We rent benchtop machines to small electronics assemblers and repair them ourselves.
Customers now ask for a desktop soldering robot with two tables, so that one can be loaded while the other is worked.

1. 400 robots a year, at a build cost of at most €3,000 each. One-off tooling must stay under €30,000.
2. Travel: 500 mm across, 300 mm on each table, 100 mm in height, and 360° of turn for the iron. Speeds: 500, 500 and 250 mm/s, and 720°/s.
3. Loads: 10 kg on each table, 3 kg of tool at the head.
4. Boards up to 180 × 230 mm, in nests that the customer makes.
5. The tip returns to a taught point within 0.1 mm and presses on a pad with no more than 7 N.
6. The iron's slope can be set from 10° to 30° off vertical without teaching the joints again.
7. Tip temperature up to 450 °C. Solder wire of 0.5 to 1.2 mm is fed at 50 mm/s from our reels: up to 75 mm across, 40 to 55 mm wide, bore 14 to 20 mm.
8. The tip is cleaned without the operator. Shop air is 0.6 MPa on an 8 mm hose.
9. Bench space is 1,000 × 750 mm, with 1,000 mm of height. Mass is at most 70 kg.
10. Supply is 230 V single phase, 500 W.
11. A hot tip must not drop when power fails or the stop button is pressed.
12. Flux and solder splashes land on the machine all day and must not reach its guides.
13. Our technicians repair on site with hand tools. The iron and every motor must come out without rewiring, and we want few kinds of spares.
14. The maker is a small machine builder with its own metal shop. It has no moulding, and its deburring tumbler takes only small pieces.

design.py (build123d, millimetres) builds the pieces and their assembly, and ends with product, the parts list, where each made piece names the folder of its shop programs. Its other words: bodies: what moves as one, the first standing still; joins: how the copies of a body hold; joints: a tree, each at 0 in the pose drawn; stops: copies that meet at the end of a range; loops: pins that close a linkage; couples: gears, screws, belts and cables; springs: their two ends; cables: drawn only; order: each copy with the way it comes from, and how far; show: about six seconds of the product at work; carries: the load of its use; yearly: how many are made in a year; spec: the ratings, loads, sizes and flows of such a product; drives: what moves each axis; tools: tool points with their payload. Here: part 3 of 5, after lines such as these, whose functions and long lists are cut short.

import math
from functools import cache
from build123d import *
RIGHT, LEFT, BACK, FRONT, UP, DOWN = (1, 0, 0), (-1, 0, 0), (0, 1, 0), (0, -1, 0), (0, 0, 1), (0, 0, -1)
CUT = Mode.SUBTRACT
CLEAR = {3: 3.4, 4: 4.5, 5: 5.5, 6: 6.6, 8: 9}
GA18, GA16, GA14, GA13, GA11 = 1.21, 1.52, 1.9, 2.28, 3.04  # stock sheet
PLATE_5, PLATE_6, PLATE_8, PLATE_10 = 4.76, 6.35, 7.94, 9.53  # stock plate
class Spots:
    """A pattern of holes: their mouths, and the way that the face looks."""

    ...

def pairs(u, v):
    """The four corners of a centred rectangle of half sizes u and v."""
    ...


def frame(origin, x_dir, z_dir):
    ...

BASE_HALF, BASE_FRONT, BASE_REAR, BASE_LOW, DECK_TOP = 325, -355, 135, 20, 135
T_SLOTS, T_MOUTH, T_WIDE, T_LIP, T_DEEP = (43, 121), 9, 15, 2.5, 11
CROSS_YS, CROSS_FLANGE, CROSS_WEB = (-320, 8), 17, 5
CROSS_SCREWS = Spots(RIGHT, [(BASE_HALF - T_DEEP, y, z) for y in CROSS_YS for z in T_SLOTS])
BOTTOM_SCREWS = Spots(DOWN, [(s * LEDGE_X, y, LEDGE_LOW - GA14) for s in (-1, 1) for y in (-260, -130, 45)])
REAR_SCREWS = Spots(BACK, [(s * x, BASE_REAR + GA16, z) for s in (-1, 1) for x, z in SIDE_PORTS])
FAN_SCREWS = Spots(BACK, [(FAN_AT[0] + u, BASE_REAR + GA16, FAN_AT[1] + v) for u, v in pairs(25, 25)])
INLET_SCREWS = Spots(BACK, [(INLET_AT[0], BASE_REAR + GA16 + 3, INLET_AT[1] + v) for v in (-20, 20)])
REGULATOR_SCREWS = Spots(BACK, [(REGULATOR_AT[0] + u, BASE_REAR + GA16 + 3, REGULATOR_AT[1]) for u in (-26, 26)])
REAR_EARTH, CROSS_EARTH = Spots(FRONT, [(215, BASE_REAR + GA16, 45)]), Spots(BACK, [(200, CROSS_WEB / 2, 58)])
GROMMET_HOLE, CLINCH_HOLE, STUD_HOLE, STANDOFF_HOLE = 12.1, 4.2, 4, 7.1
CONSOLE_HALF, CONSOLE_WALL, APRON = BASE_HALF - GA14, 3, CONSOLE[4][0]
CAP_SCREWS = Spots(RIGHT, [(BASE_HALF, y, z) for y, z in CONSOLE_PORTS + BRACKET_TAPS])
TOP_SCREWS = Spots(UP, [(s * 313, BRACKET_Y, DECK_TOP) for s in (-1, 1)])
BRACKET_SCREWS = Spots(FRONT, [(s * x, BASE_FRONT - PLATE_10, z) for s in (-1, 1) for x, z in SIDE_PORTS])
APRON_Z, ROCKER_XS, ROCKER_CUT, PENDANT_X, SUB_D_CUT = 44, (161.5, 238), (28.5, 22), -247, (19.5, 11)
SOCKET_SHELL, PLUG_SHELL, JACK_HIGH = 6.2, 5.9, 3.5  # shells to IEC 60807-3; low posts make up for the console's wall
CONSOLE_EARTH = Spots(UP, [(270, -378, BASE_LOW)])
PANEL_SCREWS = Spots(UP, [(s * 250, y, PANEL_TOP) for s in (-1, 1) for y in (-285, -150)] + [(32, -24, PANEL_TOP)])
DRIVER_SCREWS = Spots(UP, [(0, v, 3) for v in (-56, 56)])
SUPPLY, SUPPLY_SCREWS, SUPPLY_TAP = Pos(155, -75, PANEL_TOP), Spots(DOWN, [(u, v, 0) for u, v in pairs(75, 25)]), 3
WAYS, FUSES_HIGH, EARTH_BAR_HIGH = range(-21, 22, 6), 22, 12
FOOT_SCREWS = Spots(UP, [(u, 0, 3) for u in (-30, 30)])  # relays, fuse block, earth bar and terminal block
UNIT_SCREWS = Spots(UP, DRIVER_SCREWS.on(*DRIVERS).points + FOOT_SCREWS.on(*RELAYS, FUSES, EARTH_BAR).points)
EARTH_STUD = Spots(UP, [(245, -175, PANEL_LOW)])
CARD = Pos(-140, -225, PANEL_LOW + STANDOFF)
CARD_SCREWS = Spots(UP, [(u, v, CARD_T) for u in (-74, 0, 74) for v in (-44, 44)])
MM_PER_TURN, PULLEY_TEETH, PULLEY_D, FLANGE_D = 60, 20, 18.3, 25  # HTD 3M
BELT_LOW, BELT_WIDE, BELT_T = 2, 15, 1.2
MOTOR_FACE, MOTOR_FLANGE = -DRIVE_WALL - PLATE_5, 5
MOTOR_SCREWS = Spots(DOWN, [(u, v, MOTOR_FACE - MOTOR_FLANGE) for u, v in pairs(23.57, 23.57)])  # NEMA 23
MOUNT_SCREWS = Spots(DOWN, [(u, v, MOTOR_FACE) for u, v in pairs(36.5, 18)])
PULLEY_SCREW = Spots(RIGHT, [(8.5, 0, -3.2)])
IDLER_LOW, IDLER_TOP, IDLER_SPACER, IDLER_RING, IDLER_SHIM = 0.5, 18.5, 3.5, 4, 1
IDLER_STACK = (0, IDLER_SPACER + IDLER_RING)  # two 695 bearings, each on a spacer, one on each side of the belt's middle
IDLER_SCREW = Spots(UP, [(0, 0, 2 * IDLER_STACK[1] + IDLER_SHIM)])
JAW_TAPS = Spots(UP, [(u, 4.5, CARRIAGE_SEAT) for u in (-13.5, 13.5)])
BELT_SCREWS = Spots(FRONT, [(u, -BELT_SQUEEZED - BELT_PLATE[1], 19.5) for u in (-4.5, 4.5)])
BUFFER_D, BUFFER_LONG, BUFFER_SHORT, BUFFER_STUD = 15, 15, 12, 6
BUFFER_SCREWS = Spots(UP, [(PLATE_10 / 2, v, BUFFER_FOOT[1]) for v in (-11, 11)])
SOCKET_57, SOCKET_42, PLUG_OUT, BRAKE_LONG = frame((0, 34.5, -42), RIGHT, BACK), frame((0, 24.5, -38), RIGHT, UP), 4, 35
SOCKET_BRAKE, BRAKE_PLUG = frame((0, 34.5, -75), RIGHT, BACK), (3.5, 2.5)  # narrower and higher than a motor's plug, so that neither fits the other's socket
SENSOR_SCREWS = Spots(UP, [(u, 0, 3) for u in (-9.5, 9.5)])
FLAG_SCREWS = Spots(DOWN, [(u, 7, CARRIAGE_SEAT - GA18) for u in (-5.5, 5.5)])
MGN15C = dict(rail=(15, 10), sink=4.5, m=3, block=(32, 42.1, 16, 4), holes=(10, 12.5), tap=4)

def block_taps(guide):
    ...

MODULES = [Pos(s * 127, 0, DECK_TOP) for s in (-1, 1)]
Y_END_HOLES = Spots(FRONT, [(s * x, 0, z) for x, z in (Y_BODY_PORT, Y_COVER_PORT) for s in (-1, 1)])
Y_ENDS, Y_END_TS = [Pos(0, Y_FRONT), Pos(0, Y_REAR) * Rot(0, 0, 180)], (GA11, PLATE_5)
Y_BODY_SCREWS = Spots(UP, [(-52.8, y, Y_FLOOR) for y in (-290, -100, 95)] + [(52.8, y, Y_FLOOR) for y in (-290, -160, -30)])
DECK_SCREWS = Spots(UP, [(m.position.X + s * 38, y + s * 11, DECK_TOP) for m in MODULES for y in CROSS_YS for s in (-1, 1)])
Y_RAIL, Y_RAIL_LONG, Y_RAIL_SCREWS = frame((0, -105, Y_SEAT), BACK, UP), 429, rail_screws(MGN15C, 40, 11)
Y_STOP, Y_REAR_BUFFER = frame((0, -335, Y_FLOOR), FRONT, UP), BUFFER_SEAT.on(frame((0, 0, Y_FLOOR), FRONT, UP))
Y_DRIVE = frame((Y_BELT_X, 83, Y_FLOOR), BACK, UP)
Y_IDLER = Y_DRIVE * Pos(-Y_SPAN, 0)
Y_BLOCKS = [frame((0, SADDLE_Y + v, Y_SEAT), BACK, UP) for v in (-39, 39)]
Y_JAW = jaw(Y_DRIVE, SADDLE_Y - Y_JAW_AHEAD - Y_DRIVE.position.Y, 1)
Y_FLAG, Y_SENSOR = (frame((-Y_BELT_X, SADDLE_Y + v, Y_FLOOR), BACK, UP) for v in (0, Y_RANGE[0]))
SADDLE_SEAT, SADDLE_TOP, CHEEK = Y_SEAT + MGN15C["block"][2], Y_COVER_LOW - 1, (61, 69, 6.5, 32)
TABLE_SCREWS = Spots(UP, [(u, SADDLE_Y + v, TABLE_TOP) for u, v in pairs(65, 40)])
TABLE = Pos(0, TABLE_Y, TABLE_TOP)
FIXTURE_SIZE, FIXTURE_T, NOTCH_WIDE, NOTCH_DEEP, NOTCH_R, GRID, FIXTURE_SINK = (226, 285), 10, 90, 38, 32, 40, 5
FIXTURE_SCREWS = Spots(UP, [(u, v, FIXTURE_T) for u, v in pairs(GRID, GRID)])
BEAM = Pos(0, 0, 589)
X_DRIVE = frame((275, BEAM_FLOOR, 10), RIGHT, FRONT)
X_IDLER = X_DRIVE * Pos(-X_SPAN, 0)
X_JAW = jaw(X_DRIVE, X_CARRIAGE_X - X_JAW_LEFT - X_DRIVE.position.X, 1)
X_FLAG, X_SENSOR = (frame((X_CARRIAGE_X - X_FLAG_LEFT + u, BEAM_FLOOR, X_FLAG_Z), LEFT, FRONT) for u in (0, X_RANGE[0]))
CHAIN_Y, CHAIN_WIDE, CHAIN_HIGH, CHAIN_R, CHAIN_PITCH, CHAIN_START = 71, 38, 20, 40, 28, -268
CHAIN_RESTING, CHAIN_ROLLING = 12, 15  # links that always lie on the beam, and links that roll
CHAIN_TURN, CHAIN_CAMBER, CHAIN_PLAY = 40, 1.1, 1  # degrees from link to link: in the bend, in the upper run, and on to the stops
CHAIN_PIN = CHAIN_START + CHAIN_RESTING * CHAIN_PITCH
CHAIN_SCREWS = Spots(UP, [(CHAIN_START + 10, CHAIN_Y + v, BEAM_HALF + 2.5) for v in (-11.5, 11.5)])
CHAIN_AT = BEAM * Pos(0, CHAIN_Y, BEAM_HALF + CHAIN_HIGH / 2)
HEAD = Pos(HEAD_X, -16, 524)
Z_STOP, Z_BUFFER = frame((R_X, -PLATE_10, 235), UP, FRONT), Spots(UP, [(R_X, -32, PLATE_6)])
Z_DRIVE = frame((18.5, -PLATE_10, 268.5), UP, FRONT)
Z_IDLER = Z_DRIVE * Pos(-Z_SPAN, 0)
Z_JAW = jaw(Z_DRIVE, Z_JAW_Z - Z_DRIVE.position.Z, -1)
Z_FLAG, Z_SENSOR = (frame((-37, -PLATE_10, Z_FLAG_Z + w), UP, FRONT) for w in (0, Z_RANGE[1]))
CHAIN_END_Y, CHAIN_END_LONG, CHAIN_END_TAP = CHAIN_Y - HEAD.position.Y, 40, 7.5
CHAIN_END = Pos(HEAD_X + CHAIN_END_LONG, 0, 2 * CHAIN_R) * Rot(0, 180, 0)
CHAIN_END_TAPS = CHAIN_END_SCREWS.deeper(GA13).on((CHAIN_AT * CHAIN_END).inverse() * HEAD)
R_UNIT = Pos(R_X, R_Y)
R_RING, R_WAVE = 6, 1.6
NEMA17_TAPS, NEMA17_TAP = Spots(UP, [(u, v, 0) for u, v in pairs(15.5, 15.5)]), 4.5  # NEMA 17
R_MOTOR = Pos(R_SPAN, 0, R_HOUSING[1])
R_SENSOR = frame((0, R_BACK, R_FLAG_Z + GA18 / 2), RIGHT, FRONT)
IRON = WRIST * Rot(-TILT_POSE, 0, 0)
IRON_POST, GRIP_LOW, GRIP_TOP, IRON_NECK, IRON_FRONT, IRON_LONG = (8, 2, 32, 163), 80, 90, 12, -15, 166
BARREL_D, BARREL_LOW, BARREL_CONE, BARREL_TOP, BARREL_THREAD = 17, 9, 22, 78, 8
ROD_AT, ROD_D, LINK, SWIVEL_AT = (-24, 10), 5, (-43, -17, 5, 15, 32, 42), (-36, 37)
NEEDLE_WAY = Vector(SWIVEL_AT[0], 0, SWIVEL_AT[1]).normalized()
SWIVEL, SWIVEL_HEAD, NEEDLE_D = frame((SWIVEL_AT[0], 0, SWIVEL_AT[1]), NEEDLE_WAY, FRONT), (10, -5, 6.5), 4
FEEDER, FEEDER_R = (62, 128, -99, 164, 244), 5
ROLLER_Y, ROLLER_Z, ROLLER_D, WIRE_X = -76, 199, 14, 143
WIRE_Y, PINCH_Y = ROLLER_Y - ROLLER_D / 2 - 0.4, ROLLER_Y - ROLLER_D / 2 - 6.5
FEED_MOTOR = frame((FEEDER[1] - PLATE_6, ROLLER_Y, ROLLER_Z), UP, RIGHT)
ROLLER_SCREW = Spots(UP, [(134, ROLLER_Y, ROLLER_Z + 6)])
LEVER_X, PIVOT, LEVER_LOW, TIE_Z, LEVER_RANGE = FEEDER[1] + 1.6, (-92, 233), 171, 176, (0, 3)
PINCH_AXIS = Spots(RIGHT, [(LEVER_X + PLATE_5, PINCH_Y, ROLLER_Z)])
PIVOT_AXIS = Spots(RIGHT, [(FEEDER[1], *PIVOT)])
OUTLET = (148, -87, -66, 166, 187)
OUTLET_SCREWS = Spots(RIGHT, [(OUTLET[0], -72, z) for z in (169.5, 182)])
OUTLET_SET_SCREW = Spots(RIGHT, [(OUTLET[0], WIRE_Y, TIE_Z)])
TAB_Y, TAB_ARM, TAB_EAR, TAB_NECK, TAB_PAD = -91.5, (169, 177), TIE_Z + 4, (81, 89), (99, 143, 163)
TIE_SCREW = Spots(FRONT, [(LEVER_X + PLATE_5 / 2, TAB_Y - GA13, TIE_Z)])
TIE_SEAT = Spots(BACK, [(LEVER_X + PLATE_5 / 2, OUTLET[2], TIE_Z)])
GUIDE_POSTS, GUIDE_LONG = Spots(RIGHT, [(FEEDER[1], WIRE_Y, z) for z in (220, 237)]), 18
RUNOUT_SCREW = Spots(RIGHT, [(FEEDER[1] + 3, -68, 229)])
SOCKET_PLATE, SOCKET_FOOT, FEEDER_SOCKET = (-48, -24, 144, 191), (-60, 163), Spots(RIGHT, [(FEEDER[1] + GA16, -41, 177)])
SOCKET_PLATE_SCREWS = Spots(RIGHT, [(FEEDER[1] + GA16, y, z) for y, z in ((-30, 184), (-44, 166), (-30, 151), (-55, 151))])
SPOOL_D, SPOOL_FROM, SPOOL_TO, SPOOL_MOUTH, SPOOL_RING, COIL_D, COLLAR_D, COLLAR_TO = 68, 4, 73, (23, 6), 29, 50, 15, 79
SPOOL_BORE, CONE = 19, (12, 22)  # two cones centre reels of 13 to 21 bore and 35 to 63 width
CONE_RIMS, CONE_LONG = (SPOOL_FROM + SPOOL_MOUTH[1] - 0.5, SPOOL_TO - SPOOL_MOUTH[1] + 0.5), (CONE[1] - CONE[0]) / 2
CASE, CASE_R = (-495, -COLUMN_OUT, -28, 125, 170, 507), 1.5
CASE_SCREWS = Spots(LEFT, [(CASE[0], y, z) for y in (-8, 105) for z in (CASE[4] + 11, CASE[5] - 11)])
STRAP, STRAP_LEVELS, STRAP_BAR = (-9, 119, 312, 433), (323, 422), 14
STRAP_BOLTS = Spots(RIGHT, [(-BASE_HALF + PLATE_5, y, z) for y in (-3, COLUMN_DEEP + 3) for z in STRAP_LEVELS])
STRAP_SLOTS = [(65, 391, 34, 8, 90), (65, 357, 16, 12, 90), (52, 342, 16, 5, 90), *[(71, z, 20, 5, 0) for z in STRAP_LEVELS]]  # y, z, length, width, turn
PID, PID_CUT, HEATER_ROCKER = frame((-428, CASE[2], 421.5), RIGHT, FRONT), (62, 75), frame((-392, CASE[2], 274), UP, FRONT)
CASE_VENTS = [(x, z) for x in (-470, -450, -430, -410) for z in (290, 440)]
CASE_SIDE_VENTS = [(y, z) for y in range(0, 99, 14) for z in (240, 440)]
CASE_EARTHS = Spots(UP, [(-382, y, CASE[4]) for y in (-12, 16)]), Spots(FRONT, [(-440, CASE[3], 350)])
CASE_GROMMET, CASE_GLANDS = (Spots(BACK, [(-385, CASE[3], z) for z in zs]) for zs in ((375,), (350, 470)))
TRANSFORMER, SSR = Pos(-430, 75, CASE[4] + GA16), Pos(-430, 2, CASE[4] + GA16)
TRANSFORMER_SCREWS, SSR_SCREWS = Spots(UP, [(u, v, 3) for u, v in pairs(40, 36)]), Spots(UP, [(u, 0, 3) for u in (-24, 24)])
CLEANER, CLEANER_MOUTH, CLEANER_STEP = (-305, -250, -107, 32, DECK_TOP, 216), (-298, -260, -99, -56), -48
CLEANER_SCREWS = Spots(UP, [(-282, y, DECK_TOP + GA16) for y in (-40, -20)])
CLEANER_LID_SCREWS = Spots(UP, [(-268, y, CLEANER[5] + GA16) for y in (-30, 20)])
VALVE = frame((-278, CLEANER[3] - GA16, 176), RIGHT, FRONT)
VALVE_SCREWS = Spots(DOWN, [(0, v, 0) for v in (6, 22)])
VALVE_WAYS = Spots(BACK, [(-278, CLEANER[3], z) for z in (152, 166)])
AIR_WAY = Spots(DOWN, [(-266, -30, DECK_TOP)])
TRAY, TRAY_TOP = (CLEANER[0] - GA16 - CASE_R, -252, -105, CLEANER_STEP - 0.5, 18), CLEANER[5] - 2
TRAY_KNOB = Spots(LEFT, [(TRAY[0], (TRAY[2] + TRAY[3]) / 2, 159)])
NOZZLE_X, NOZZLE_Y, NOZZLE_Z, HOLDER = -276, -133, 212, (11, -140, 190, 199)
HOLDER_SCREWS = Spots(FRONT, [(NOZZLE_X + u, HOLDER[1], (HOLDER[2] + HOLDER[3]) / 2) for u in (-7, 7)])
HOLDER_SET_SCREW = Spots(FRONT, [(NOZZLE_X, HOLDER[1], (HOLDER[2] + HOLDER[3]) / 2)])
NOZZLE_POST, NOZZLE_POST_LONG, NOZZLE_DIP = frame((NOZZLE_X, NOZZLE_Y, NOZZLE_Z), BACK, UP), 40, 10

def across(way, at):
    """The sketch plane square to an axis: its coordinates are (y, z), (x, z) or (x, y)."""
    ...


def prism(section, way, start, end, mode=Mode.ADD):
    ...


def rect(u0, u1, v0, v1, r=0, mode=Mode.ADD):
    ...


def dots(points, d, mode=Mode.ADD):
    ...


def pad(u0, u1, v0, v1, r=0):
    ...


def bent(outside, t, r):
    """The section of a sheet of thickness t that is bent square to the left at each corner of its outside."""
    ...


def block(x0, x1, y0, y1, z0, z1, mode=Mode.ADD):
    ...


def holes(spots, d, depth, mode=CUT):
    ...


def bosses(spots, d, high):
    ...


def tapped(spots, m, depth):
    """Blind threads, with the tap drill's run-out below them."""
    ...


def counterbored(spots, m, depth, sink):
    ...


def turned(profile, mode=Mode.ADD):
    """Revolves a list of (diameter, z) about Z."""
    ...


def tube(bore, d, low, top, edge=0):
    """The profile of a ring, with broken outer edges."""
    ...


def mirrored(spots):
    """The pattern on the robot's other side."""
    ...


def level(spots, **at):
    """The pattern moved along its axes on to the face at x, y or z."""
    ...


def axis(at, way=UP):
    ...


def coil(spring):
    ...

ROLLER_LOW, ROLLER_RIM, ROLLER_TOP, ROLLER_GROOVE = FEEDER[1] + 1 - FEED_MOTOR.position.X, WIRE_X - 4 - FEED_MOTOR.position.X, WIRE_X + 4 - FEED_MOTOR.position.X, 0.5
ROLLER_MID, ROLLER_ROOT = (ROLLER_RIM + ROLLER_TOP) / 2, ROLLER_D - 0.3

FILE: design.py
FEED_ROLLER = [(5.02, ROLLER_LOW), (12, ROLLER_LOW), (12, ROLLER_RIM), (ROLLER_D, ROLLER_RIM), (ROLLER_D, ROLLER_MID - ROLLER_GROOVE / 2), (ROLLER_ROOT, ROLLER_MID - ROLLER_GROOVE / 2),
               (ROLLER_ROOT, ROLLER_MID + ROLLER_GROOVE / 2), (ROLLER_D, ROLLER_MID + ROLLER_GROOVE / 2), (ROLLER_D, ROLLER_TOP), (5.02, ROLLER_TOP)]


def make_feed_roller():
    """Wire of 0.5 to 1.2 stands proud of the groove, which is shallower than the knurl."""
    with BuildPart() as p:
        turned(FEED_ROLLER)
        holes(ROLLER_SCREW.on(FEED_MOTOR.inverse()), 3, 6)
    return p.part


def make_pinch_lever():
    y = PIVOT[0]
    with BuildPart() as p:
        with BuildSketch(across(RIGHT, LEVER_X)):
            rect(y - 4, y + 4, LEVER_LOW, PIVOT[1])
            dots([PIVOT, (PINCH_Y, ROLLER_Z)], 10)
            rect(y - 4, TAB_Y, LEVER_LOW, TAB_EAR, mode=CUT)
        extrude(amount=PLATE_5)
        holes(level(PIVOT_AXIS, x=LEVER_X + PLATE_5), 5.1, PLATE_5)
        holes(PINCH_AXIS, 3, PLATE_5)
        holes(TIE_SCREW, 3, 8)
    return p.part


def make_release_tab():
    """Lies in the lever's notch under the tie screw's head. A finger pulls it forward with 13 N, and the rollers open."""
    ear = LEVER_X - 1
    with BuildPart() as p:
        with BuildSketch(across(BACK, TAB_Y)):
            rect(ear, LEVER_X + PLATE_5 + 2, TAB_ARM[0], TAB_EAR, 1)
            rect(TAB_NECK[0], LEVER_X + PLATE_5, *TAB_ARM, 1)
            rect(*TAB_NECK, TAB_PAD[1] + 2, TAB_ARM[1], 1)
            rect(TAB_NECK[0], *TAB_PAD, 1)
        extrude(amount=GA13)
        holes(TIE_SCREW, CLEAR[3], GA13)
    return p.part


PINCH_SEAT = WIRE_X - 2 - LEVER_X - PLATE_5
PINCH_BUSH = [(3.2, 0), (14, 0), (14, PINCH_SEAT - 2.5), (7, PINCH_SEAT - 2.5), (7, PINCH_SEAT), (5, PINCH_SEAT), (5, PINCH_SEAT + 3.9), (3.2, PINCH_SEAT + 3.9)]
PIVOT_LONG = LEVER_X - FEEDER[1] + PLATE_5 + 0.15
PIVOT_BUSH = [(3.2, 0), (9, 0), (9, LEVER_X - FEEDER[1]), (5, LEVER_X - FEEDER[1]), (5, PIVOT_LONG), (3.2, PIVOT_LONG)]
GUIDE_D, GUIDE_RELIEF = 6.35, (2.3, GUIDE_LONG, GUIDE_LONG + 1.3)
GUIDE_POST = [(0, -6), (4.4, -6), (5.01, -5.4), (5.01, 0), (GUIDE_D, 0), (GUIDE_D, GUIDE_LONG), GUIDE_RELIEF[:2], GUIDE_RELIEF[::2],
              (3, GUIDE_RELIEF[2]), (3, GUIDE_LONG + 6.6), (2.2, GUIDE_LONG + 7), (0, GUIDE_LONG + 7)]
PINCH_SPRING = dict(wire=0.8, outer=7, active_coils=6, free_length=16, fitted_length=12)  # 22 to 29 N on the wire


def make_pinch_bush():
    with BuildPart() as p:
        turned(PINCH_BUSH)
    return p.part


def make_pivot_bush():
    with BuildPart() as p:
        turned(PIVOT_BUSH)
    return p.part


def make_guide_post():
    with BuildPart() as p:
        turned(GUIDE_POST)
        holes(axis((GUIDE_D / 2, 0, WIRE_X - FEEDER[1]), RIGHT), 1.8, GUIDE_D)
    return p.part


def make_pinch_spring():
    return coil(PINCH_SPRING)


def make_outlet_block():
    x1, y0, y1, z0, z1 = OUTLET
    with BuildPart() as p:
        block(FEEDER[1], x1, y0, y1, z0, z1)
        holes(OUTLET_SCREWS, CLEAR[3], x1 - FEEDER[1])
        holes(axis((WIRE_X, WIRE_Y, z1)), 4.1, z1 - z0)
        holes(OUTLET_SET_SCREW, 3, x1 - WIRE_X)
        holes(level(TIE_SEAT, z=TIE_Z - 0.5), 4.9, y1 - y0)  # the tie screw dips as the lever opens
    return p.part


def make_socket_plate():
    with BuildPart() as p:
        with BuildSketch(across(RIGHT, FEEDER[1])):
            rect(*SOCKET_PLATE, 4)
            rect(SOCKET_FOOT[0], *SOCKET_PLATE[1:3], SOCKET_FOOT[1], 4)
        extrude(amount=GA16)
        holes(SOCKET_PLATE_SCREWS, CLEAR[3], GA16)
        holes(FEEDER_SOCKET, 8.1, GA16)
    return p.part


SPINDLE_D, SPINDLE_STEP, SPINDLE_THREAD, SPINDLE_END, SPINDLE_TAP = 8, 22, 55, 95, 11
SPINDLE = [(0, 0), (CONE[1], 0), (CONE[1], CONE_RIMS[0]), (CONE[0], CONE_RIMS[0] + CONE_LONG), (CONE[0], SPINDLE_STEP), (SPINDLE_D, SPINDLE_STEP),
           (SPINDLE_D, SPINDLE_END - 0.9), (6.2, SPINDLE_END), (0, SPINDLE_END)]
COLLAR_BORE = SPINDLE_D + 0.2
COLLAR_POCKET, SPRING_SEAT, SPOOL_NUT = 11, COLLAR_TO - 10, COLLAR_TO + 0.8
SPOOL_SPRING = dict(wire=0.8, outer=10.4, active_coils=7, free_length=16, fitted_length=round(SPOOL_NUT - SPRING_SEAT, 1))  # 3.5 N on the cones
SPOOL_COLLAR = [(COLLAR_BORE, CONE_RIMS[1] - CONE_LONG), (CONE[0], CONE_RIMS[1] - CONE_LONG), (CONE[1], CONE_RIMS[1]), (CONE[1], CONE_RIMS[1] + 1),
                (COLLAR_D, CONE_RIMS[1] + 1), (COLLAR_D, COLLAR_TO - 0.5), (COLLAR_D - 1, COLLAR_TO),
                (COLLAR_POCKET, COLLAR_TO), (COLLAR_POCKET, SPRING_SEAT), (COLLAR_BORE, SPRING_SEAT)]


def make_spool_spindle():
    with BuildPart() as p:
        turned(SPINDLE)
        tapped(axis((0, 0, 0), DOWN), 5, SPINDLE_TAP)
    return p.part


def make_spool_collar():
    with BuildPart() as p:
        turned(SPOOL_COLLAR)
    return p.part


def make_spool_spring():
    return coil(SPOOL_SPRING)


# ---- Temperature controller and tip cleaner
def make_controller_chassis():
    x0, x1, y0, y1, z0, z1 = CASE
    lip = x0 + GA16
    with BuildPart() as p:
        prism(bent([(lip, z0 + 17), (lip, z0), (x1, z0), (x1, z1), (lip, z1), (lip, z1 - 17)], GA16, CASE_R), BACK, y0, y1)
        for a, b in ((y0, y0 + 6), (y1 - 6, y1)):
            block(x0, lip + GA16 + CASE_R + 1, a, b, z0, z1, CUT)
        holes(CASE_SCREWS.deeper(GA16), CLINCH_HOLE, GA16)
        holes(level(STRAP_BOLTS, x=x1), CLEAR[4], GA16)
        holes(TRANSFORMER_SCREWS.on(TRANSFORMER).deeper(3), CLINCH_HOLE, GA16)
        holes(SSR_SCREWS.on(SSR).deeper(3), CLINCH_HOLE, GA16)
        holes(CASE_EARTHS[0].deeper(-GA16), STUD_HOLE, GA16)
    return p.part


def make_controller_cover():
    x0, x1, y0, y1, z0, z1 = CASE
    edge, gap = x1 - GA16 - CASE_R, GA16 + 0.4
    with BuildPart() as p:
        prism(bent([(edge, y1), (x0, y1), (x0, y0), (edge, y0)], GA16, CASE_R), UP, z0 + gap, z1 - gap)
        with BuildSketch(Plane(PID)):
            Rectangle(*PID_CUT)
        with BuildSketch(Plane(HEATER_ROCKER)):
            RectangleRounded(*ROCKER_CUT, 1.7)
        extrude(amount=-GA16, mode=CUT)
        with BuildSketch(across(BACK, y1)):
            with Locations(*CASE_VENTS):
                SlotOverall(70, 4, rotation=90)
        extrude(amount=GA16, mode=CUT)
        with BuildSketch(across(RIGHT, x0)):
            with Locations(*CASE_SIDE_VENTS):
                SlotOverall(80, 5, rotation=90)
        extrude(amount=GA16, mode=CUT)
        holes(CASE_EARTHS[1].deeper(-GA16), STUD_HOLE, GA16)
        holes(CASE_SCREWS, CLEAR[3], GA16)
        holes(CASE_GROMMET, GROMMET_HOLE, GA16)
        holes(CASE_GLANDS, GROMMET_HOLE, GA16)
    return p.part


def make_strap_plate():
    with BuildPart() as p:
        with BuildSketch(across(RIGHT, -BASE_HALF)):
            rect(*STRAP, 3)
            for y, z, long, wide, turn in STRAP_SLOTS:
                with Locations((y, z)):
                    SlotOverall(long, wide, rotation=turn, mode=CUT)
        extrude(amount=PLATE_5)
        holes(STRAP_BOLTS, CLEAR[4], PLATE_5)
    return p.part


def make_strap_bar():
    """Backs the chassis's sheet, and takes two of the bolts that squeeze the column."""
    with BuildPart() as p:
        prism(pad(*STRAP[:2], -STRAP_BAR / 2, STRAP_BAR / 2, 1), RIGHT, -PLATE_6, 0)
        holes(Spots(RIGHT, [(0, q.Y, 0) for q in STRAP_BOLTS.points[::2]]), 4, PLATE_6)
    return p.part


def make_cleaner_box():
    """A pan on its side: the right wall, with front, rear, top and bottom folded from it."""
    x0, x1, y0, y1, z0, z1 = CLEANER
    bend = GA16 + CASE_R + 0.5
    with BuildPart() as p:
        prism(bent([(x0, y0), (x1, y0), (x1, y1), (x0, y1)], GA16, CASE_R), UP, z0 + bend, z1 - bend)
        prism(bent([(x0, z0), (x1, z0), (x1, z1), (x0, z1)], GA16, CASE_R), BACK, y0 + bend, y1 - bend)
        for x, y in ((x0 - CASE_R, y0), (x0, y1 - GA16)):
            block(x, x1 - bend - 1, y, y + GA16, z0, z1)
        for z in (z0, z1 - GA16):
            block(x0, x1 - bend - 1, y0 + GA16 + 0.4, y1 - GA16 - 0.4, z, z + GA16)
        prism(pad(*CLEANER_MOUTH, 4), UP, z1 - GA16, z1, CUT)
        prism(pad(NOZZLE_X - 4, NOZZLE_X + 4, NOZZLE_Z - 9, z1 + 5, 3), BACK, y0, y0 + GA16, CUT)
        holes(CLEANER_SCREWS, CLEAR[4], GA16)
        holes(level(CLEANER_SCREWS, z=z1), 9, GA16)
        holes(AIR_WAY, GROMMET_HOLE, GA16)
        holes(CLEANER_LID_SCREWS.deeper(GA16), CLINCH_HOLE, GA16)
        holes(VALVE_SCREWS.on(VALVE).deeper(-GA16), CLEAR[3], GA16)
        holes(VALVE_WAYS, 9, GA16)
        holes(level(HOLDER_SCREWS, y=y0), CLEAR[3], GA16)
    return p.part


def make_cleaner_lid():
    x0, x1, y0, y1, z0, z1 = CLEANER
    side, top = x0 - GA16 - CASE_R, z1 + GA16
    with BuildPart() as p:
        prism(bent([(x1, top), (side, top), (side, z0 + 1)], GA16, CASE_R), BACK, CLEANER_STEP, y1)
        holes(CLEANER_LID_SCREWS, CLEAR[3], GA16)
    return p.part


def make_dross_tray():
    """A drawer. Its rear wall stands across the jet up to the box's top, and shuts off the valve's room; its left wall closes the box."""
    x0, x1, y0, y1, high = TRAY
    low, bend = DECK_TOP + GA16, GA18 + CASE_R + 0.5
    with BuildPart() as p:
        prism(bent([(x0, TRAY_TOP), (x0, low), (x1, low), (x1, low + high)], GA18, CASE_R), BACK, y0 + bend, y1 - bend)
        prism(bent([(y0, low + high), (y0, low), (y1, low), (y1, TRAY_TOP)], GA18, CASE_R), RIGHT, x0 + bend, x1 - bend)
        holes(TRAY_KNOB, CLEAR[4], GA18)
    return p.part


def make_nozzle_holder():
    wide, front, low, top = HOLDER
    with BuildPart() as p:
        block(NOZZLE_X - wide, NOZZLE_X + wide, front, CLEANER[2], low, top)
        holes(axis((NOZZLE_X, NOZZLE_Y, top)), ROD_D + 0.1, top - low)
        holes(HOLDER_SCREWS, CLEAR[3], CLEANER[2] - front)
        holes(HOLDER_SET_SCREW, 3, NOZZLE_Y - front)
    return p.part


# ---- Bought pieces, by their outsides
CAP, BUTTON, SUNK, GRUB = "ISO4762", "ISO7380", "ISO10642", "ISO4026"
SEMS, THREADED, SERRATED, SPRING_WASHER = "with captive spring washer", "fully threaded", "serrated under the head", 1  # cap screws of three more kinds


def hexagon(af, low, top, mode=Mode.ADD):
    with BuildSketch() as s:
        RegularPolygon(af / 2, 6, major_radius=False)
    prism(s.sketch, UP, low, top, mode)


@cache
def screw(standard, m, long):
    lift = SPRING_WASHER if standard == SEMS else 0
    long -= lift
    shank = [(0, -long), (0.77 * m, -long), (m, 0.12 * m - long)]
    cap, button = {3: 5.5, 4: 7, 5: 8.5, 6: 10}[m], 1.9 * m
    head, key = {
        CAP: ([(m, 0), (cap, 0), (cap, 0.9 * m), (0.9 * cap, m), (0, m)], 0.8 * m),
        BUTTON: ([(m, 0), (button, 0), (button, 0.08 * m), (0.9 * button, 0.22 * m), (0.8 * m, 0.55 * m), (0, 0.55 * m)], 0.62 * m),
        SUNK: ([(m, -0.62 * m), (2.24 * m, 0), (0, 0)], 0.62 * m),
        SEMS: ([(m, 0), (cap + 0.6, 0), (cap + 0.6, lift), (cap, lift), (cap, lift + 0.9 * m), (0.9 * cap, lift + m), (0, lift + m)], 0.8 * m),
        GRUB: ([(m, 0), (0, 0)], 0.5 * m)}[CAP if standard in (THREADED, SERRATED) else standard]
    with BuildPart() as p:
        turned(shank + head)
        hexagon(key, head[-1][1] - 0.42 * m, head[-1][1], CUT)
    return p.part


@cache
def lathed(*profile):
    with BuildPart() as p:
        turned(profile)
    return p.part


def ring(bore, d, low, top):
    return lathed(*tube(bore, d, low, top))


def dowel(d, long):
    return lathed(*tube(0, d, 0, long, d / 10))


@cache
def nut(m, af, high):
    with BuildPart() as p:
        hexagon(af, 0, high)
        holes(axis((0, 0, high)), m, high)
    return p.part


def lock_nut(m, af, flats, high):
    with BuildPart() as p:
        hexagon(af, 0, flats)
        turned([(m, flats), (0.94 * af, flats), (0.8 * af, high), (m, high)])
        holes(axis((0, 0, high)), m, high)
    return p.part


def slotted_nut():
    with BuildPart() as p:
        turned([(12, 0), (18, 0), (21, 1.5), (21, 5), (18, 7.6), (12, 7.6)])
        with PolarLocations(10.5, 4):
            Box(3, 3, 20, mode=CUT)
    return p.part


def gland():
    with BuildPart() as p:
        turned([(0, -8), (12, -8), (12, 5.5), (16.7, 5.5), (16.7, 16), (12, 22), (0, 22)])
        hexagon(15, 0, 3.5)
        holes(axis((0, 0, 22)), 6.5, 30)
    return p.part


BEARINGS = {"695": (5, 7.6, 10.4, 13, IDLER_RING), "6901": (12, 15.8, 20.2, 24, R_RING)}


def bearing(size, outer):
    bore, inner, _, d, wide = BEARINGS[size]
    return ring(inner + 0.1, d, 0, wide) if outer else ring(bore, inner, 0, wide)


def rail_section(guide, grow=0):
    wide, high = guide["rail"]
    with BuildSketch() as s:
        rect(-wide / 2 - grow, wide / 2 + grow, -grow, high + grow)
        dots([(u * wide / 2, high - 2.8) for u in (-1, 1)], 2.4 - 2 * grow, CUT)
    return s.sketch


def rail(guide, long, screws):
    with BuildPart() as p:
        prism(rail_section(guide), RIGHT, -long / 2, long / 2)
        counterbored(level(screws, z=guide["rail"][1]), guide["m"], guide["rail"][1], guide["sink"])
    return p.part


def rail_block(guide):
    wide, long, high, gap = guide["block"]
    with BuildPart() as p:
        block(-long / 2 + 5, long / 2 - 5, -wide / 2, wide / 2, gap, high)
        block(-long / 2, long / 2, -wide / 2 + 0.5, wide / 2 - 0.5, gap, high - 0.5)
        prism(rail_section(guide, 0.03), RIGHT, -long / 2, long / 2, CUT)
        holes(block_taps(guide), guide["m"], guide["tap"])
    return p.part

def motor_plug(grow=0.02, u=6, v=2):
    with BuildPart() as p:
        block(-u - grow, u + grow, -v - grow, v + grow, -5, PLUG_OUT)
        block(-1.5, 1.5, 0, v + 0.6, -5, PLUG_OUT)  # its key
    return p.part


def motor_socket(u=6, v=2):
    room = motor_plug(0, u, v)
    with BuildPart() as p:
        block(-u - 1.5, u + 1.5, -v - 1.5, v + 1.5, -8, 0)
        add(room, mode=CUT)
    return p.part


def stepper_57(brake=0):
    socket = SOCKET_57 * motor_socket()
    brake_socket = SOCKET_BRAKE * motor_socket(*BRAKE_PLUG)
    with BuildPart() as p:
        with BuildSketch():
            RectangleRounded(57, 57, 4)
        extrude(amount=-MOTOR_FLANGE)
        with BuildSketch():
            Rectangle(57, 57)
            with Locations(*pairs(28.5, 28.5)):
                RectangleRounded(19.5, 19.5, 4.5, mode=CUT)
        extrude(amount=-56)
        bosses(axis((0, 0, 0)), 38.1, 1.6)
        add(socket)
        if brake:
            bosses(axis((0, 0, -56), DOWN), 56, brake)
            add(brake_socket)
        holes(MOTOR_SCREWS.on(Pos(0, 0, -MOTOR_FACE)), 5, MOTOR_FLANGE)
        holes(axis((0, 0, 1.6)), 8.05, 52)
    return p.part


def stepper_42():
    socket = SOCKET_42 * motor_socket()
    with BuildPart() as p:
        with BuildSketch() as s:
            Rectangle(42.3, 42.3)
            chamfer(s.vertices(), 4)
        extrude(amount=-48)
        bosses(axis((0, 0, 0)), 22, 2)
        add(socket)
        holes(NEMA17_TAPS, 3, NEMA17_TAP)
        holes(axis((0, 0, 2)), 5.05, 44)
    return p.part


def rotor(d, inside, long):
    with BuildPart() as p:
        turned([(0, -inside), (d, -inside), (d, long - 0.5), (d - 1, long), (0, long)])
        block(d / 2 - 0.5, d, -d, d, 6, long, CUT)
    return p.part


def toothed(teeth, d, groove, flange, low, top):
    with BuildSketch() as s:
        Circle(d / 2)
        with PolarLocations(d / 2 - groove / 8, teeth):
            Circle(groove / 2, mode=CUT)
    prism(s.sketch, UP, low, top)
    for z in (low - 1, top):
        bosses(axis((0, 0, z)), flange, 1)


def pulley(teeth, d, groove, flange, bore, low, top, hub, hub_from, hub_to, grub, m):
    with BuildPart() as p:
        toothed(teeth, d, groove, flange, low, top)
        bosses(axis((0, 0, hub_from)), hub, hub_to - hub_from)
        holes(axis((0, 0, max(top + 1, hub_to))), bore + 0.02, 40)
        holes(level(grub, x=hub / 2), m, hub / 2)
    return p.part


def idler_wheel():
    _, _, shoulder, d, _ = BEARINGS["695"]
    top, low = axis((0, 0, IDLER_TOP)), axis((0, 0, IDLER_LOW), DOWN)
    with BuildPart() as p:
        toothed(PULLEY_TEETH, PULLEY_D, 1.9, FLANGE_D - 1, IDLER_LOW + 1, IDLER_TOP - 1)
        holes(top, shoulder + 1, IDLER_TOP)
        holes(top, d + 0.02, IDLER_TOP - IDLER_STACK[1] - IDLER_SPACER)
        holes(low, d + 0.02, IDLER_STACK[1] - IDLER_LOW + 0.2)
    return p.part


def belt_loop(d1, d2, span):
    """Round a wheel d1 at the origin and a wheel d2 at x = span."""
    lean = math.asin((d1 - d2) / 2 / span)
    u, v = math.sin(lean) / 2, math.cos(lean) / 2
    with BuildSketch() as s:
        with BuildLine():
            ThreePointArc((d1 * u, d1 * v), (-d1 / 2, 0), (d1 * u, -d1 * v))
            Line((d1 * u, -d1 * v), (span + d2 * u, -d2 * v))
            ThreePointArc((span + d2 * u, -d2 * v), (span + d2 / 2, 0), (span + d2 * u, d2 * v))
            Line((span + d2 * u, d2 * v), (d1 * u, d1 * v))
        make_face()
    return s.sketch


def belt(span, d1=PULLEY_D, d2=PULLEY_D, t=BELT_T, low=BELT_LOW, wide=BELT_WIDE):
    """A timing belt by its backing; its teeth are left undrawn"""
    with BuildPart() as p:
        prism(belt_loop(d1 + 2 * t, d2 + 2 * t, span), UP, low, low + wide)
        prism(belt_loop(d1, d2, span), UP, low, low + wide, CUT)
    return p.part


def buffer(long):
    """It lies along the travel, 3 to 5 beyond the stroke's end."""
    return lathed((0, -BUFFER_STUD), (4, -BUFFER_STUD), (4, 0), (BUFFER_D, 0), (BUFFER_D, long - 1), (BUFFER_D - 2, long), (0, long))


def home_switch():
    with BuildPart() as p:
        block(-13, 13, -7, 7, 0, 3)
        block(-3.5, 3.5, -7, 7, 3, 12)
        block(-3.5, 3.5, -2.5, 2.5, 5, 12, CUT)
        holes(SENSOR_SCREWS, CLEAR[3], 3)
    return p.part


CHAIN_WALL, CHAIN_BAR, CHAIN_LEAF, CHAIN_STUD = 3, 2.5, 1.4, 6
CHAIN_ROOM = CHAIN_WIDE / 2 - CHAIN_WALL


def chain_link():
    """Its studs snap into the eyes of the link before. The outer bars butt when it is straight, the inner ones in the bend."""
    r, side, eye = CHAIN_HIGH / 2, CHAIN_WIDE / 2, (CHAIN_PITCH, 0)
    with BuildPart() as p:
        with BuildSketch(across(BACK, side)):
            rect(5, CHAIN_PITCH - 5, -r, r)
            dots([(0, 0), eye], CHAIN_HIGH + 0.4, CUT)
        extrude(amount=CHAIN_WALL)
        with BuildSketch(across(BACK, side)):
            rect(CHAIN_PITCH / 2, CHAIN_PITCH, -r, r)
            dots([eye], CHAIN_HIGH)
            dots([eye], CHAIN_STUD + 0.2, CUT)
        extrude(amount=CHAIN_LEAF)
        with BuildSketch(across(BACK, CHAIN_ROOM + CHAIN_LEAF)):
            rect(0, CHAIN_PITCH / 2, -r, r)
            Circle(r)
        extrude(amount=CHAIN_LEAF - 0.1)
        bosses(axis((0, CHAIN_ROOM + CHAIN_LEAF, 0), BACK), CHAIN_STUD, CHAIN_WALL - CHAIN_LEAF)
        mirror(about=Plane.XZ)
        for gap, low in ((0.1, -r), (3.8, r - CHAIN_BAR)):
            block(gap, CHAIN_PITCH - gap, -CHAIN_ROOM, CHAIN_ROOM, low, low + CHAIN_BAR)
    return p.part


def chain_fixed():
    """The links that never leave the beam are drawn as one part"""
    link, floor = chain_link(), -CHAIN_HIGH / 2
    with BuildPart() as p:
        with Locations(*[(x, 0) for x in range(CHAIN_START, CHAIN_PIN, CHAIN_PITCH)]):
            add(link)
        block(CHAIN_START + 1, CHAIN_PIN - 1, -CHAIN_ROOM, CHAIN_ROOM, floor, floor + CHAIN_BAR)
        block(CHAIN_START, CHAIN_START + CHAIN_PITCH, -CHAIN_ROOM, CHAIN_ROOM, 0, CHAIN_HIGH, CUT)
        holes(CHAIN_SCREWS.on(CHAIN_AT.inverse() * BEAM), CLEAR[4], CHAIN_BAR)
    return p.part


def chain_end():
    """A pivoting end piece, with a pad that the head's bracket is screwed to."""
    r = CHAIN_HIGH / 2
    with BuildPart() as p:
        with BuildSketch(across(BACK, CHAIN_ROOM + CHAIN_LEAF)):
            rect(0, CHAIN_END_LONG, -r, r)
            Circle(r)
        extrude(amount=CHAIN_LEAF - 0.1)
        block(r + 1, CHAIN_END_LONG, CHAIN_ROOM, CHAIN_WIDE / 2, -r, r)
        bosses(axis((0, CHAIN_ROOM + CHAIN_LEAF, 0), BACK), CHAIN_STUD, CHAIN_WALL - CHAIN_LEAF)
        mirror(about=Plane.XZ)
        block(r + 1, CHAIN_END_LONG, -CHAIN_ROOM, CHAIN_ROOM, CHAIN_BAR - r - CHAIN_END_TAP, CHAIN_BAR - r)
        holes(CHAIN_END_TAPS, 4, CHAIN_END_TAP)
    return p.part


def chain_turns(x=0):
    """Each rolling link's angle to the one before, with the head at x: flat on the beam, round the bend, and arched back to the head."""
    bend, crown = 0, CHAIN_ROLLING
    for _ in range(100):
        headings = [max(0, min(CHAIN_TURN * (i - bend), 180 + CHAIN_CAMBER * (i - crown))) for i in range(CHAIN_ROLLING)]
        reach, rise = (CHAIN_PITCH * sum(f(math.radians(a)) for a in headings) for f in (math.cos, math.sin))
        bend += (CHAIN_END.position.X + x - CHAIN_PIN - reach) / (2 * CHAIN_PITCH)
        crown += (2 * CHAIN_R - rise) / 6
    return [b - a for a, b in zip([0] + headings, headings)]


def chain_places():
    at = CHAIN_AT * Pos(CHAIN_PIN, 0)
    for turn in chain_turns():
        at *= Rot(0, -turn, 0)
        yield at
        at *= Pos(CHAIN_PITCH, 0)


def footed(foot, body, screws, studs=()):
    """A unit on a 3 mm foot: the foot's and the body's sizes, and the terminals on top."""
    with BuildPart() as p:
        prism(pad(-foot[0] / 2, foot[0] / 2, -foot[1] / 2, foot[1] / 2, 2), UP, 0, 3)
        prism(pad(-body[0] / 2, body[0] / 2, -body[1] / 2, body[1] / 2, 1), UP, 3, body[2])
        holes(screws, CLEAR[3], 3)
        if studs:
            holes(Spots(UP, [(u, v, body[2]) for u, v in studs]), 5, 2)
    return p.part


def fuse_block():
    case = footed((70, 44), (52, 44, FUSES_HIGH), FOOT_SCREWS, [(u, v) for u in WAYS for v in (0, 12)])
    with BuildPart() as p:
        add(case)
        for u in WAYS:
            block(u - 2, u + 2, -20, -9, FUSES_HIGH, FUSES_HIGH + 7)
    return p.part


def stepper_driver():
    case = footed((34, 118), (34, 100, 76), DRIVER_SCREWS)
    with BuildPart() as p:
        add(case)
        for z in range(10, 70, 10):
            block(-17, -11, -50, 50, z, z + 6, CUT)
        for y in (-50, 50):
            block(4, 16, y, y * 1.16, 36, 70)
    return p.part


def power_supply():
    with BuildPart() as p:
        block(-107.5, 107.5, -57.5, 57.5, 0, 30)
        block(-107.5, -93, -50, 45, 18, 30, CUT)
        holes(axis((55, 0, 30)), 56, 1.5)
        holes(SUPPLY_SCREWS, 4, SUPPLY_TAP)
    return p.part


def fan():
    with BuildPart() as p:
        prism(pad(-30, 30, -30, 30, 4), UP, -25, 0)
        holes(axis((0, 0, 0)), 57, 25)
        holes(axis((0, 0, -2)), 26, 21, Mode.ADD)
        with Locations((0, 0, -12.5)), PolarLocations(20, 7):
            Box(19, 1.2, 18, rotation=(40, 0, 0))
        holes(Spots(UP, [(u, v, 0) for u, v in pairs(25, 25)]), 4, 25)
    return p.part


def mains_inlet():
    with BuildPart() as p:
        prism(pad(-17, 17, -25, 25, 5), UP, 0, 3)
        prism(pad(-14, 14, -15.5, 15.5, 2), UP, -45, 0)
        prism(pad(-12, 12, -4, 13, 3), UP, -14, 3, CUT)
        bosses(Spots(UP, [(u, v, -14) for u, v in ((-7, 3), (0, 7), (7, 3))]), 3, 14)
        holes(Spots(UP, [(0, v, 3) for v in (-20, 20)]), CLEAR[3], 3)
    return p.part


def regulator():
    with BuildPart() as p:
        block(-32, 32, -10, 10, 0, 3)
        block(-19, 19, -15, 15, 3, 41)
        bosses(axis((0, 15, 22), BACK), 26, 24)
        bosses(axis((0, -15, 22), FRONT), 32, 42)
        bosses(axis((0, 0, 41)), 30, 12)
        holes(axis((19, 0, 22), RIGHT), 6.1, 12)  # push-in ports: out, and in from the air line
        holes(axis((-19, 0, 22), LEFT), 8.1, 12)
        holes(Spots(UP, [(u, 0, 3) for u in (-26, 26)]), CLEAR[3], 3)
    return p.part


def air_valve():
    with BuildPart() as p:
        block(-11, 11, -30, -4, 0, 30)
        block(-11, 11, -3, 30, 0, 28)
        block(-6, 6, -4, -3, 8, 20)
        holes(VALVE_SCREWS, 3, 6)
    return p.part


def snap_body(wide, high, deep, wall):
    """The part of a unit that goes through a panel, with a barb on each side."""
    prism(pad(-wide / 2 + 0.1, wide / 2 - 0.1, -high / 2 + 0.1, high / 2 - 0.1, 1.7), UP, -deep, 0)
    with BuildSketch() as s:
        Polygon((-wide / 2 - 0.5, -wall), (-wide / 2 + 0.2, -wall - 6), (wide / 2 - 0.2, -wall - 6), (wide / 2 + 0.5, -wall), align=None)
    prism(s.sketch, BACK, -5, 5)


def rocker_body(wall):
    with BuildPart() as p:
        prism(pad(-16.3, 16.3, -12.7, 12.7, 1), UP, 0, 2.5)
        snap_body(*ROCKER_CUT, 20, wall)
        block(-11, 11, -8.7, 8.7, 1, 2.5, CUT)
    return p.part


def rocker():
    with BuildPart() as p:
        with BuildSketch() as s:
            Polygon((-11, 1), (11, 1), (10.5, 7.5), (0, 4), (-11, 3.2), align=None)
        prism(s.sketch, BACK, -8.7, 8.7)
    return p.part


def pid_module():
    with BuildPart() as p:
        prism(pad(-33, 33, -39.5, 39.5, 3), UP, 0, 2)
        snap_body(*PID_CUT, 80, GA16)
        prism(pad(-20, 20, 3, 28, 1), UP, 1.5, 2, CUT)
    return p.part


def pid_keypad():
    with BuildPart() as p:
        prism(pad(-32.5, 32.5, -39, -5, 2.5), UP, 2, 2.6)
        with BuildSketch(across(UP, 2.6)):
            with Locations((2, -23)), GridLocations(15, 15, 3, 2):
                RectangleRounded(11, 10, 3)
        extrude(amount=1.2)
    return p.part


def pendant_socket():
    with BuildPart() as p:
        prism(pad(-15.5, 15.5, -6.3, 6.3, 1), UP, -CONSOLE_WALL - 4, -CONSOLE_WALL)
        prism(pad(-8.2, 8.2, -4, 4, 2), UP, -CONSOLE_WALL - 12, SOCKET_SHELL - CONSOLE_WALL)
        holes(Spots(UP, [(u, 0, -CONSOLE_WALL) for u in (-12.5, 12.5)]), 3, 4)
    return p.part


def jack_post():
    with BuildPart() as p:
        hexagon(4.7, 0, JACK_HIGH)
        holes(axis((0, 0, 0)), 3, 6.5, Mode.ADD)
    return p.part


def pendant_plug():
    with BuildPart() as p:
        with BuildSketch() as s:
            Polygon((-17, JACK_HIGH), (17, JACK_HIGH), (17, 13), (15, 14), (15, 31), (8, 34), (8, 44), (-8, 44), (-8, 34), (-15, 31), (-15, 14), (-17, 13), align=None)
        prism(s.sketch, BACK, -7.5, 7.5)
        prism(pad(-9, 9, -4.8, 4.8, 2.5), UP, JACK_HIGH - PLUG_SHELL, JACK_HIGH)
        prism(pad(-8.17, 8.17, -3.97, 3.97, 2), UP, JACK_HIGH - PLUG_SHELL, JACK_HIGH, CUT)
        bosses(Spots(UP, [(u, 0, 30) for u in (-12.5, 12.5)]), 6, 16)
    return p.part


def slot_strip():
    mouth, lip = T_MOUTH / 2, -T_LIP
    with BuildPart() as p:
        with BuildSketch() as s:
            Polygon((-0.5, 0), (-0.5, mouth), (lip, mouth), (lip, mouth + 0.4), (lip - 0.8, mouth - 0.3), (lip - 0.8, mouth - 1), (-1.4, mouth - 1), (-1.4, 0), align=None)
            mirror(about=Plane.XZ)
        prism(s.sketch, BACK, 0, -BASE_FRONT - 1)
    return p.part


def grommet(wall, bore=8):
    return lathed((bore, -wall - 1.5), (12, -wall - 1.5), (13.4, -wall), (12.1, -wall), (12.1, 0), (16, 0), (15, 2), (bore, 2))


def cable_bush(hole, long):
    return lathed((hole - 3, -long), (hole - 1, -long), (hole + 0.2, 1 - long), (hole + 0.2, 0), (hole + 3, 0), (hole + 3, 1), (hole - 3, 1))


def jam_sensor():
    with BuildPart() as p:
        prism(pad(-5, 5, -5, 5, 1), UP, 141, 158)
        bosses(axis((0, 0, 158)), 4, 32)
        holes(axis((0, 0, 190)), 1.6, 49)
        turned([(0, 187), (1.6, 187), (3.4, 190), (0, 190)], CUT)  # a funnel leads the wire in
        holes(axis((0, 0, 141), DOWN), 4.1, 8)  # push-in socket for the tube
    return p.part


def runout_sensor():
    x, y, z = RUNOUT_SCREW.points[0]
    with BuildPart() as p:
        block(FEEDER[1], x, WIRE_Y - 3, y + 4, z - 3.5, z + 3.5)
        block(FEEDER[1], WIRE_X + 3, WIRE_Y - 3, WIRE_Y + 4, z - 2.5, z + 2.5)
        holes(axis((WIRE_X, WIRE_Y, z + 2.5)), 2, 5)
        holes(RUNOUT_SCREW, CLEAR[3], 3)
    return p.part


IRON_NOSE = BARREL_TOP - BARREL_THREAD + 1.5
HANDLE = [(5, IRON_NOSE), (IRON_NECK, IRON_NOSE), (IRON_NECK, GRIP_TOP), (14, GRIP_TOP), (14, 101), (11.5, 101), (11.5, 104), (5, 104)]
IRON_SOCKET, IRON_PLUG_TOP = (7, IRON_LONG - 5), IRON_LONG + 12
GRIP = [(0, 104), (11.5, 104), (11.5, IRON_LONG - 3), (9, IRON_LONG), (IRON_SOCKET[0], IRON_LONG), IRON_SOCKET, (0, IRON_SOCKET[1])]
IRON_PLUG = [(0, IRON_SOCKET[1]), (IRON_SOCKET[0] + 0.04, IRON_SOCKET[1]), (IRON_SOCKET[0] + 0.04, IRON_LONG), (9, IRON_LONG), (9, IRON_PLUG_TOP - 4), (7, IRON_PLUG_TOP), (0, IRON_PLUG_TOP)]
HEATER = [(0, 18), (4, 18), (4, 40), (8, 40), (8, IRON_NOSE), (5, IRON_NOSE), (5, 104), (0, 104)]
TIP = [(0, 0), (1.2, 0), (6, 8), (6, BARREL_CONE + 2), (10.6, BARREL_CONE + 2), (10.6, 40), (4, 40), (4, 18), (0, 18)]
NEEDLE = [(1, 3), (1.6, 3), (1.6, 14), (NEEDLE_D + 1, 15), (NEEDLE_D + 1, 20), (NEEDLE_D, 21), (NEEDLE_D, 70), (1, 70)]
FERRULE = [(NEEDLE_D, 65), (6.5, 65), (6.5, 77), (5.5, 78), (4.1, 78), (4.1, 76), (3.8, 74), (4.1, 74), (4.1, 70), (NEEDLE_D, 70)]  # its ring bites the tube
NOZZLE = [(2, -42), (7, -42), (7, -30), (10, -30), (10, -16), (NEEDLE_D, -16), (NEEDLE_D, 26), (2.6, 33), (2, 33)]
SPOOL_END = [(SPOOL_BORE, SPOOL_MOUTH[1] + 1), (SPOOL_BORE + 2, SPOOL_MOUTH[1]), SPOOL_MOUTH, (SPOOL_MOUTH[0], -1), (SPOOL_RING, -1), (SPOOL_RING, 0), (SPOOL_D, 0), (SPOOL_D, 2.5), (26, 2.5)]
SPOOL_BODY = [(d, SPOOL_FROM + z) for d, z in SPOOL_END] + [(d, SPOOL_TO - z) for d, z in SPOOL_END[::-1]]
PUSH_BUTTON = [(0, -32), (16, -32), (16, -22), (19, -22), (19, 0), (22, 0), (22, 0.8), (20, 1.8), (15.5, 1.8), (15.5, 1), (14.5, 1), (14.5, 1.8), (0, 1.8)]
STOP_BODY = [(0, -34), (15, -34), (15, -16), (16, -16), (16, 0), (23, 0), (23, 10), (0, 10)]
MUSHROOM = [(0, 10), (14, 10), (14, 13), (32, 13), (32, 21), (29, 25), (20, 27.5), (0, 28)]

# ---- Places that several copies share
TURNED_ROUND = Rot(0, 0, 180)
DRIVES = [m * Y_DRIVE for m in MODULES] + [BEAM * X_DRIVE, HEAD * Z_DRIVE]
IDLERS = [m * Y_IDLER for m in MODULES] + [BEAM * X_IDLER, HEAD * Z_IDLER]
JAWS = [m * Y_JAW for m in MODULES] + [BEAM * X_JAW, HEAD * Z_JAW]
BUFFER_BLOCKS = [m * Y_STOP for m in MODULES] + [HEAD * Z_STOP]
MOTORS = [at * Pos(0, 0, MOTOR_FACE) * Rot(0, 0, turn) for at, turn in zip(DRIVES, (180, 0, 90, 0))]  # each socket looks toward its lead
FLAGS = [m * Y_FLAG for m in MODULES] + [BEAM * X_FLAG, HEAD * Z_FLAG]
SENSORS = [m * Y_SENSOR for m in MODULES] + [BEAM * X_SENSOR, HEAD * Z_SENSOR, HEAD * R_UNIT * R_SENSOR]
TABLES = [m * TABLE for m in MODULES]
ROTOR = HEAD * R_UNIT
SMALL_MOTORS = [ROTOR * R_MOTOR, HEAD * FEED_MOTOR * TURNED_ROUND]
MOTOR_PLUGS = [at * SOCKET_57 for at in MOTORS] + [at * SOCKET_42 for at in SMALL_MOTORS]
ROCKERS = [frame((x, APRON, APRON_Z), RIGHT, FRONT) for x in ROCKER_XS]
PENDANT = frame((PENDANT_X, APRON, APRON_Z), RIGHT, FRONT)
EARTHS = [(EARTH_STUD, GA14), *[(spots, GA16) for spots in (*CASE_EARTHS, REAR_EARTH)], (CONSOLE_EARTH, CONSOLE_WALL)]
FRAME_EARTH, EARTH_WASHER, EARTH_LUG = CROSS_EARTH.on(Pos(0, CROSS_YS[1])), 0.5, 0.8
CLINCH_NUTS = [UNIT_SCREWS.opposite(3 + GA14), CASE_SCREWS.opposite(2 * GA16), TRANSFORMER_SCREWS.on(TRANSFORMER).opposite(3 + GA16), SSR_SCREWS.on(SSR).opposite(3 + GA16),
               CLEANER_LID_SCREWS.opposite(2 * GA16)]
ON_NEEDLE = IRON * frame((0, 0, 0), BACK, NEEDLE_WAY)
ON_NOZZLE = NOZZLE_POST * Rot(0, 90 + NOZZLE_DIP, 0)
TIE_NUT = TIE_SEAT.deeper(-PINCH_SPRING["fitted_length"])
PINCH_BUSH_AT = HEAD * PINCH_AXIS.seats()[0]


def each(frames, places):
    return [f * p for f in frames for p in places]


def both(spots, *frames):
    return spots.seats(*frames) + mirrored(spots).seats(*frames)


def on_studs(lift):
    return [seat for spots, t in EARTHS for seat in spots.deeper(-t - lift).seats()]


def pinching(spots, *frames):
    """Screws whose tips bear on a pin: their heads stand off the face."""
    return spots.deeper(-1.5).seats(*frames)


# Set screws, and screws without spring washer or lock nut on what moves, go in with medium threadlocker; those of the tilt and the needle stay dry.
SCREWS = {
    "Cross screw": (SERRATED, 5, 30, both(CROSS_SCREWS)),
    "Earth screw": (SEMS, 4, 8, FRAME_EARTH.deeper(-EARTH_WASHER - EARTH_LUG).seats()),
    "Panel screw": (BUTTON, 4, 8, PANEL_SCREWS.seats()),
    "Bottom screw": (BUTTON, 4, 8, BOTTOM_SCREWS.seats()),
    "Rear screw": (BUTTON, 5, 12, REAR_SCREWS.seats()),
    "Unit screw": (BUTTON, 3, 8, UNIT_SCREWS.seats() + CARD_SCREWS.seats(CARD)),
    "Supply screw": (SEMS, 4, 5, SUPPLY_SCREWS.deeper(-GA14).seats(SUPPLY)),  # 2.1 go in, of the 3 that the supply allows
    "Fan screw": (BUTTON, 4, 10, FAN_SCREWS.seats()),
    "Inlet screw": (BUTTON, 3, 10, INLET_SCREWS.seats() + REGULATOR_SCREWS.seats()),
    "Bracket screw": (CAP, 5, 20, BRACKET_SCREWS.seats()),
    "Console screw": (SUNK, 3, 10, TOP_SCREWS.seats()),
    "End cap screw": (BUTTON, 3, 8, both(CAP_SCREWS)),
    "Deck screw": (SUNK, 4, 12, DECK_SCREWS.seats()),
    "Motor screw": (SEMS, 4, 10, MOTOR_SCREWS.seats(*DRIVES)),
    "Mount screw": (SEMS, 4, 10, MOUNT_SCREWS.seats(*DRIVES)),
    "Pulley screw": (GRUB, 4, 5, PULLEY_SCREW.seats(*DRIVES)),
    "Idler screw": (BUTTON, 5, 25, IDLER_SCREW.seats(*IDLERS)),
    "Belt screw": (CAP, 3, 12, BELT_SCREWS.seats(*JAWS)),
    "Buffer screw": (CAP, 4, 16, BUFFER_SCREWS.seats(*BUFFER_BLOCKS)),
    "Flag screw": (BUTTON, 3, 5, FLAG_SCREWS.seats(*FLAGS)),
    "Switch screw": (BUTTON, 3, 12, SENSOR_SCREWS.seats(*SENSORS)),
    "Y body screw": (CAP, 4, 10, Y_BODY_SCREWS.seats(*MODULES)),
    "Y rail screw": (CAP, 3, 10, Y_RAIL_SCREWS.seats(*each(MODULES, [Y_RAIL]))),
    "Y block screw": (SUNK, 3, 10, level(block_taps(MGN15C).on(*Y_BLOCKS), z=SADDLE_TOP).seats(*MODULES)),
    "Y jaw screw": (SUNK, 3, 12, level(JAW_TAPS.on(Y_JAW), z=SADDLE_TOP).seats(*MODULES)),
    "Y end screw": (BUTTON, 3, 10, [seat for m in MODULES for end, t in zip(Y_ENDS, Y_END_TS) for seat in Y_END_HOLES.deeper(-t).seats(m * end)]),
    "Table screw": (SUNK, 4, 16, TABLE_SCREWS.seats(*MODULES)),
    "Fixture screw": (CAP, 4, 12, FIXTURE_SCREWS.deeper(FIXTURE_SINK).seats(*TABLES)),
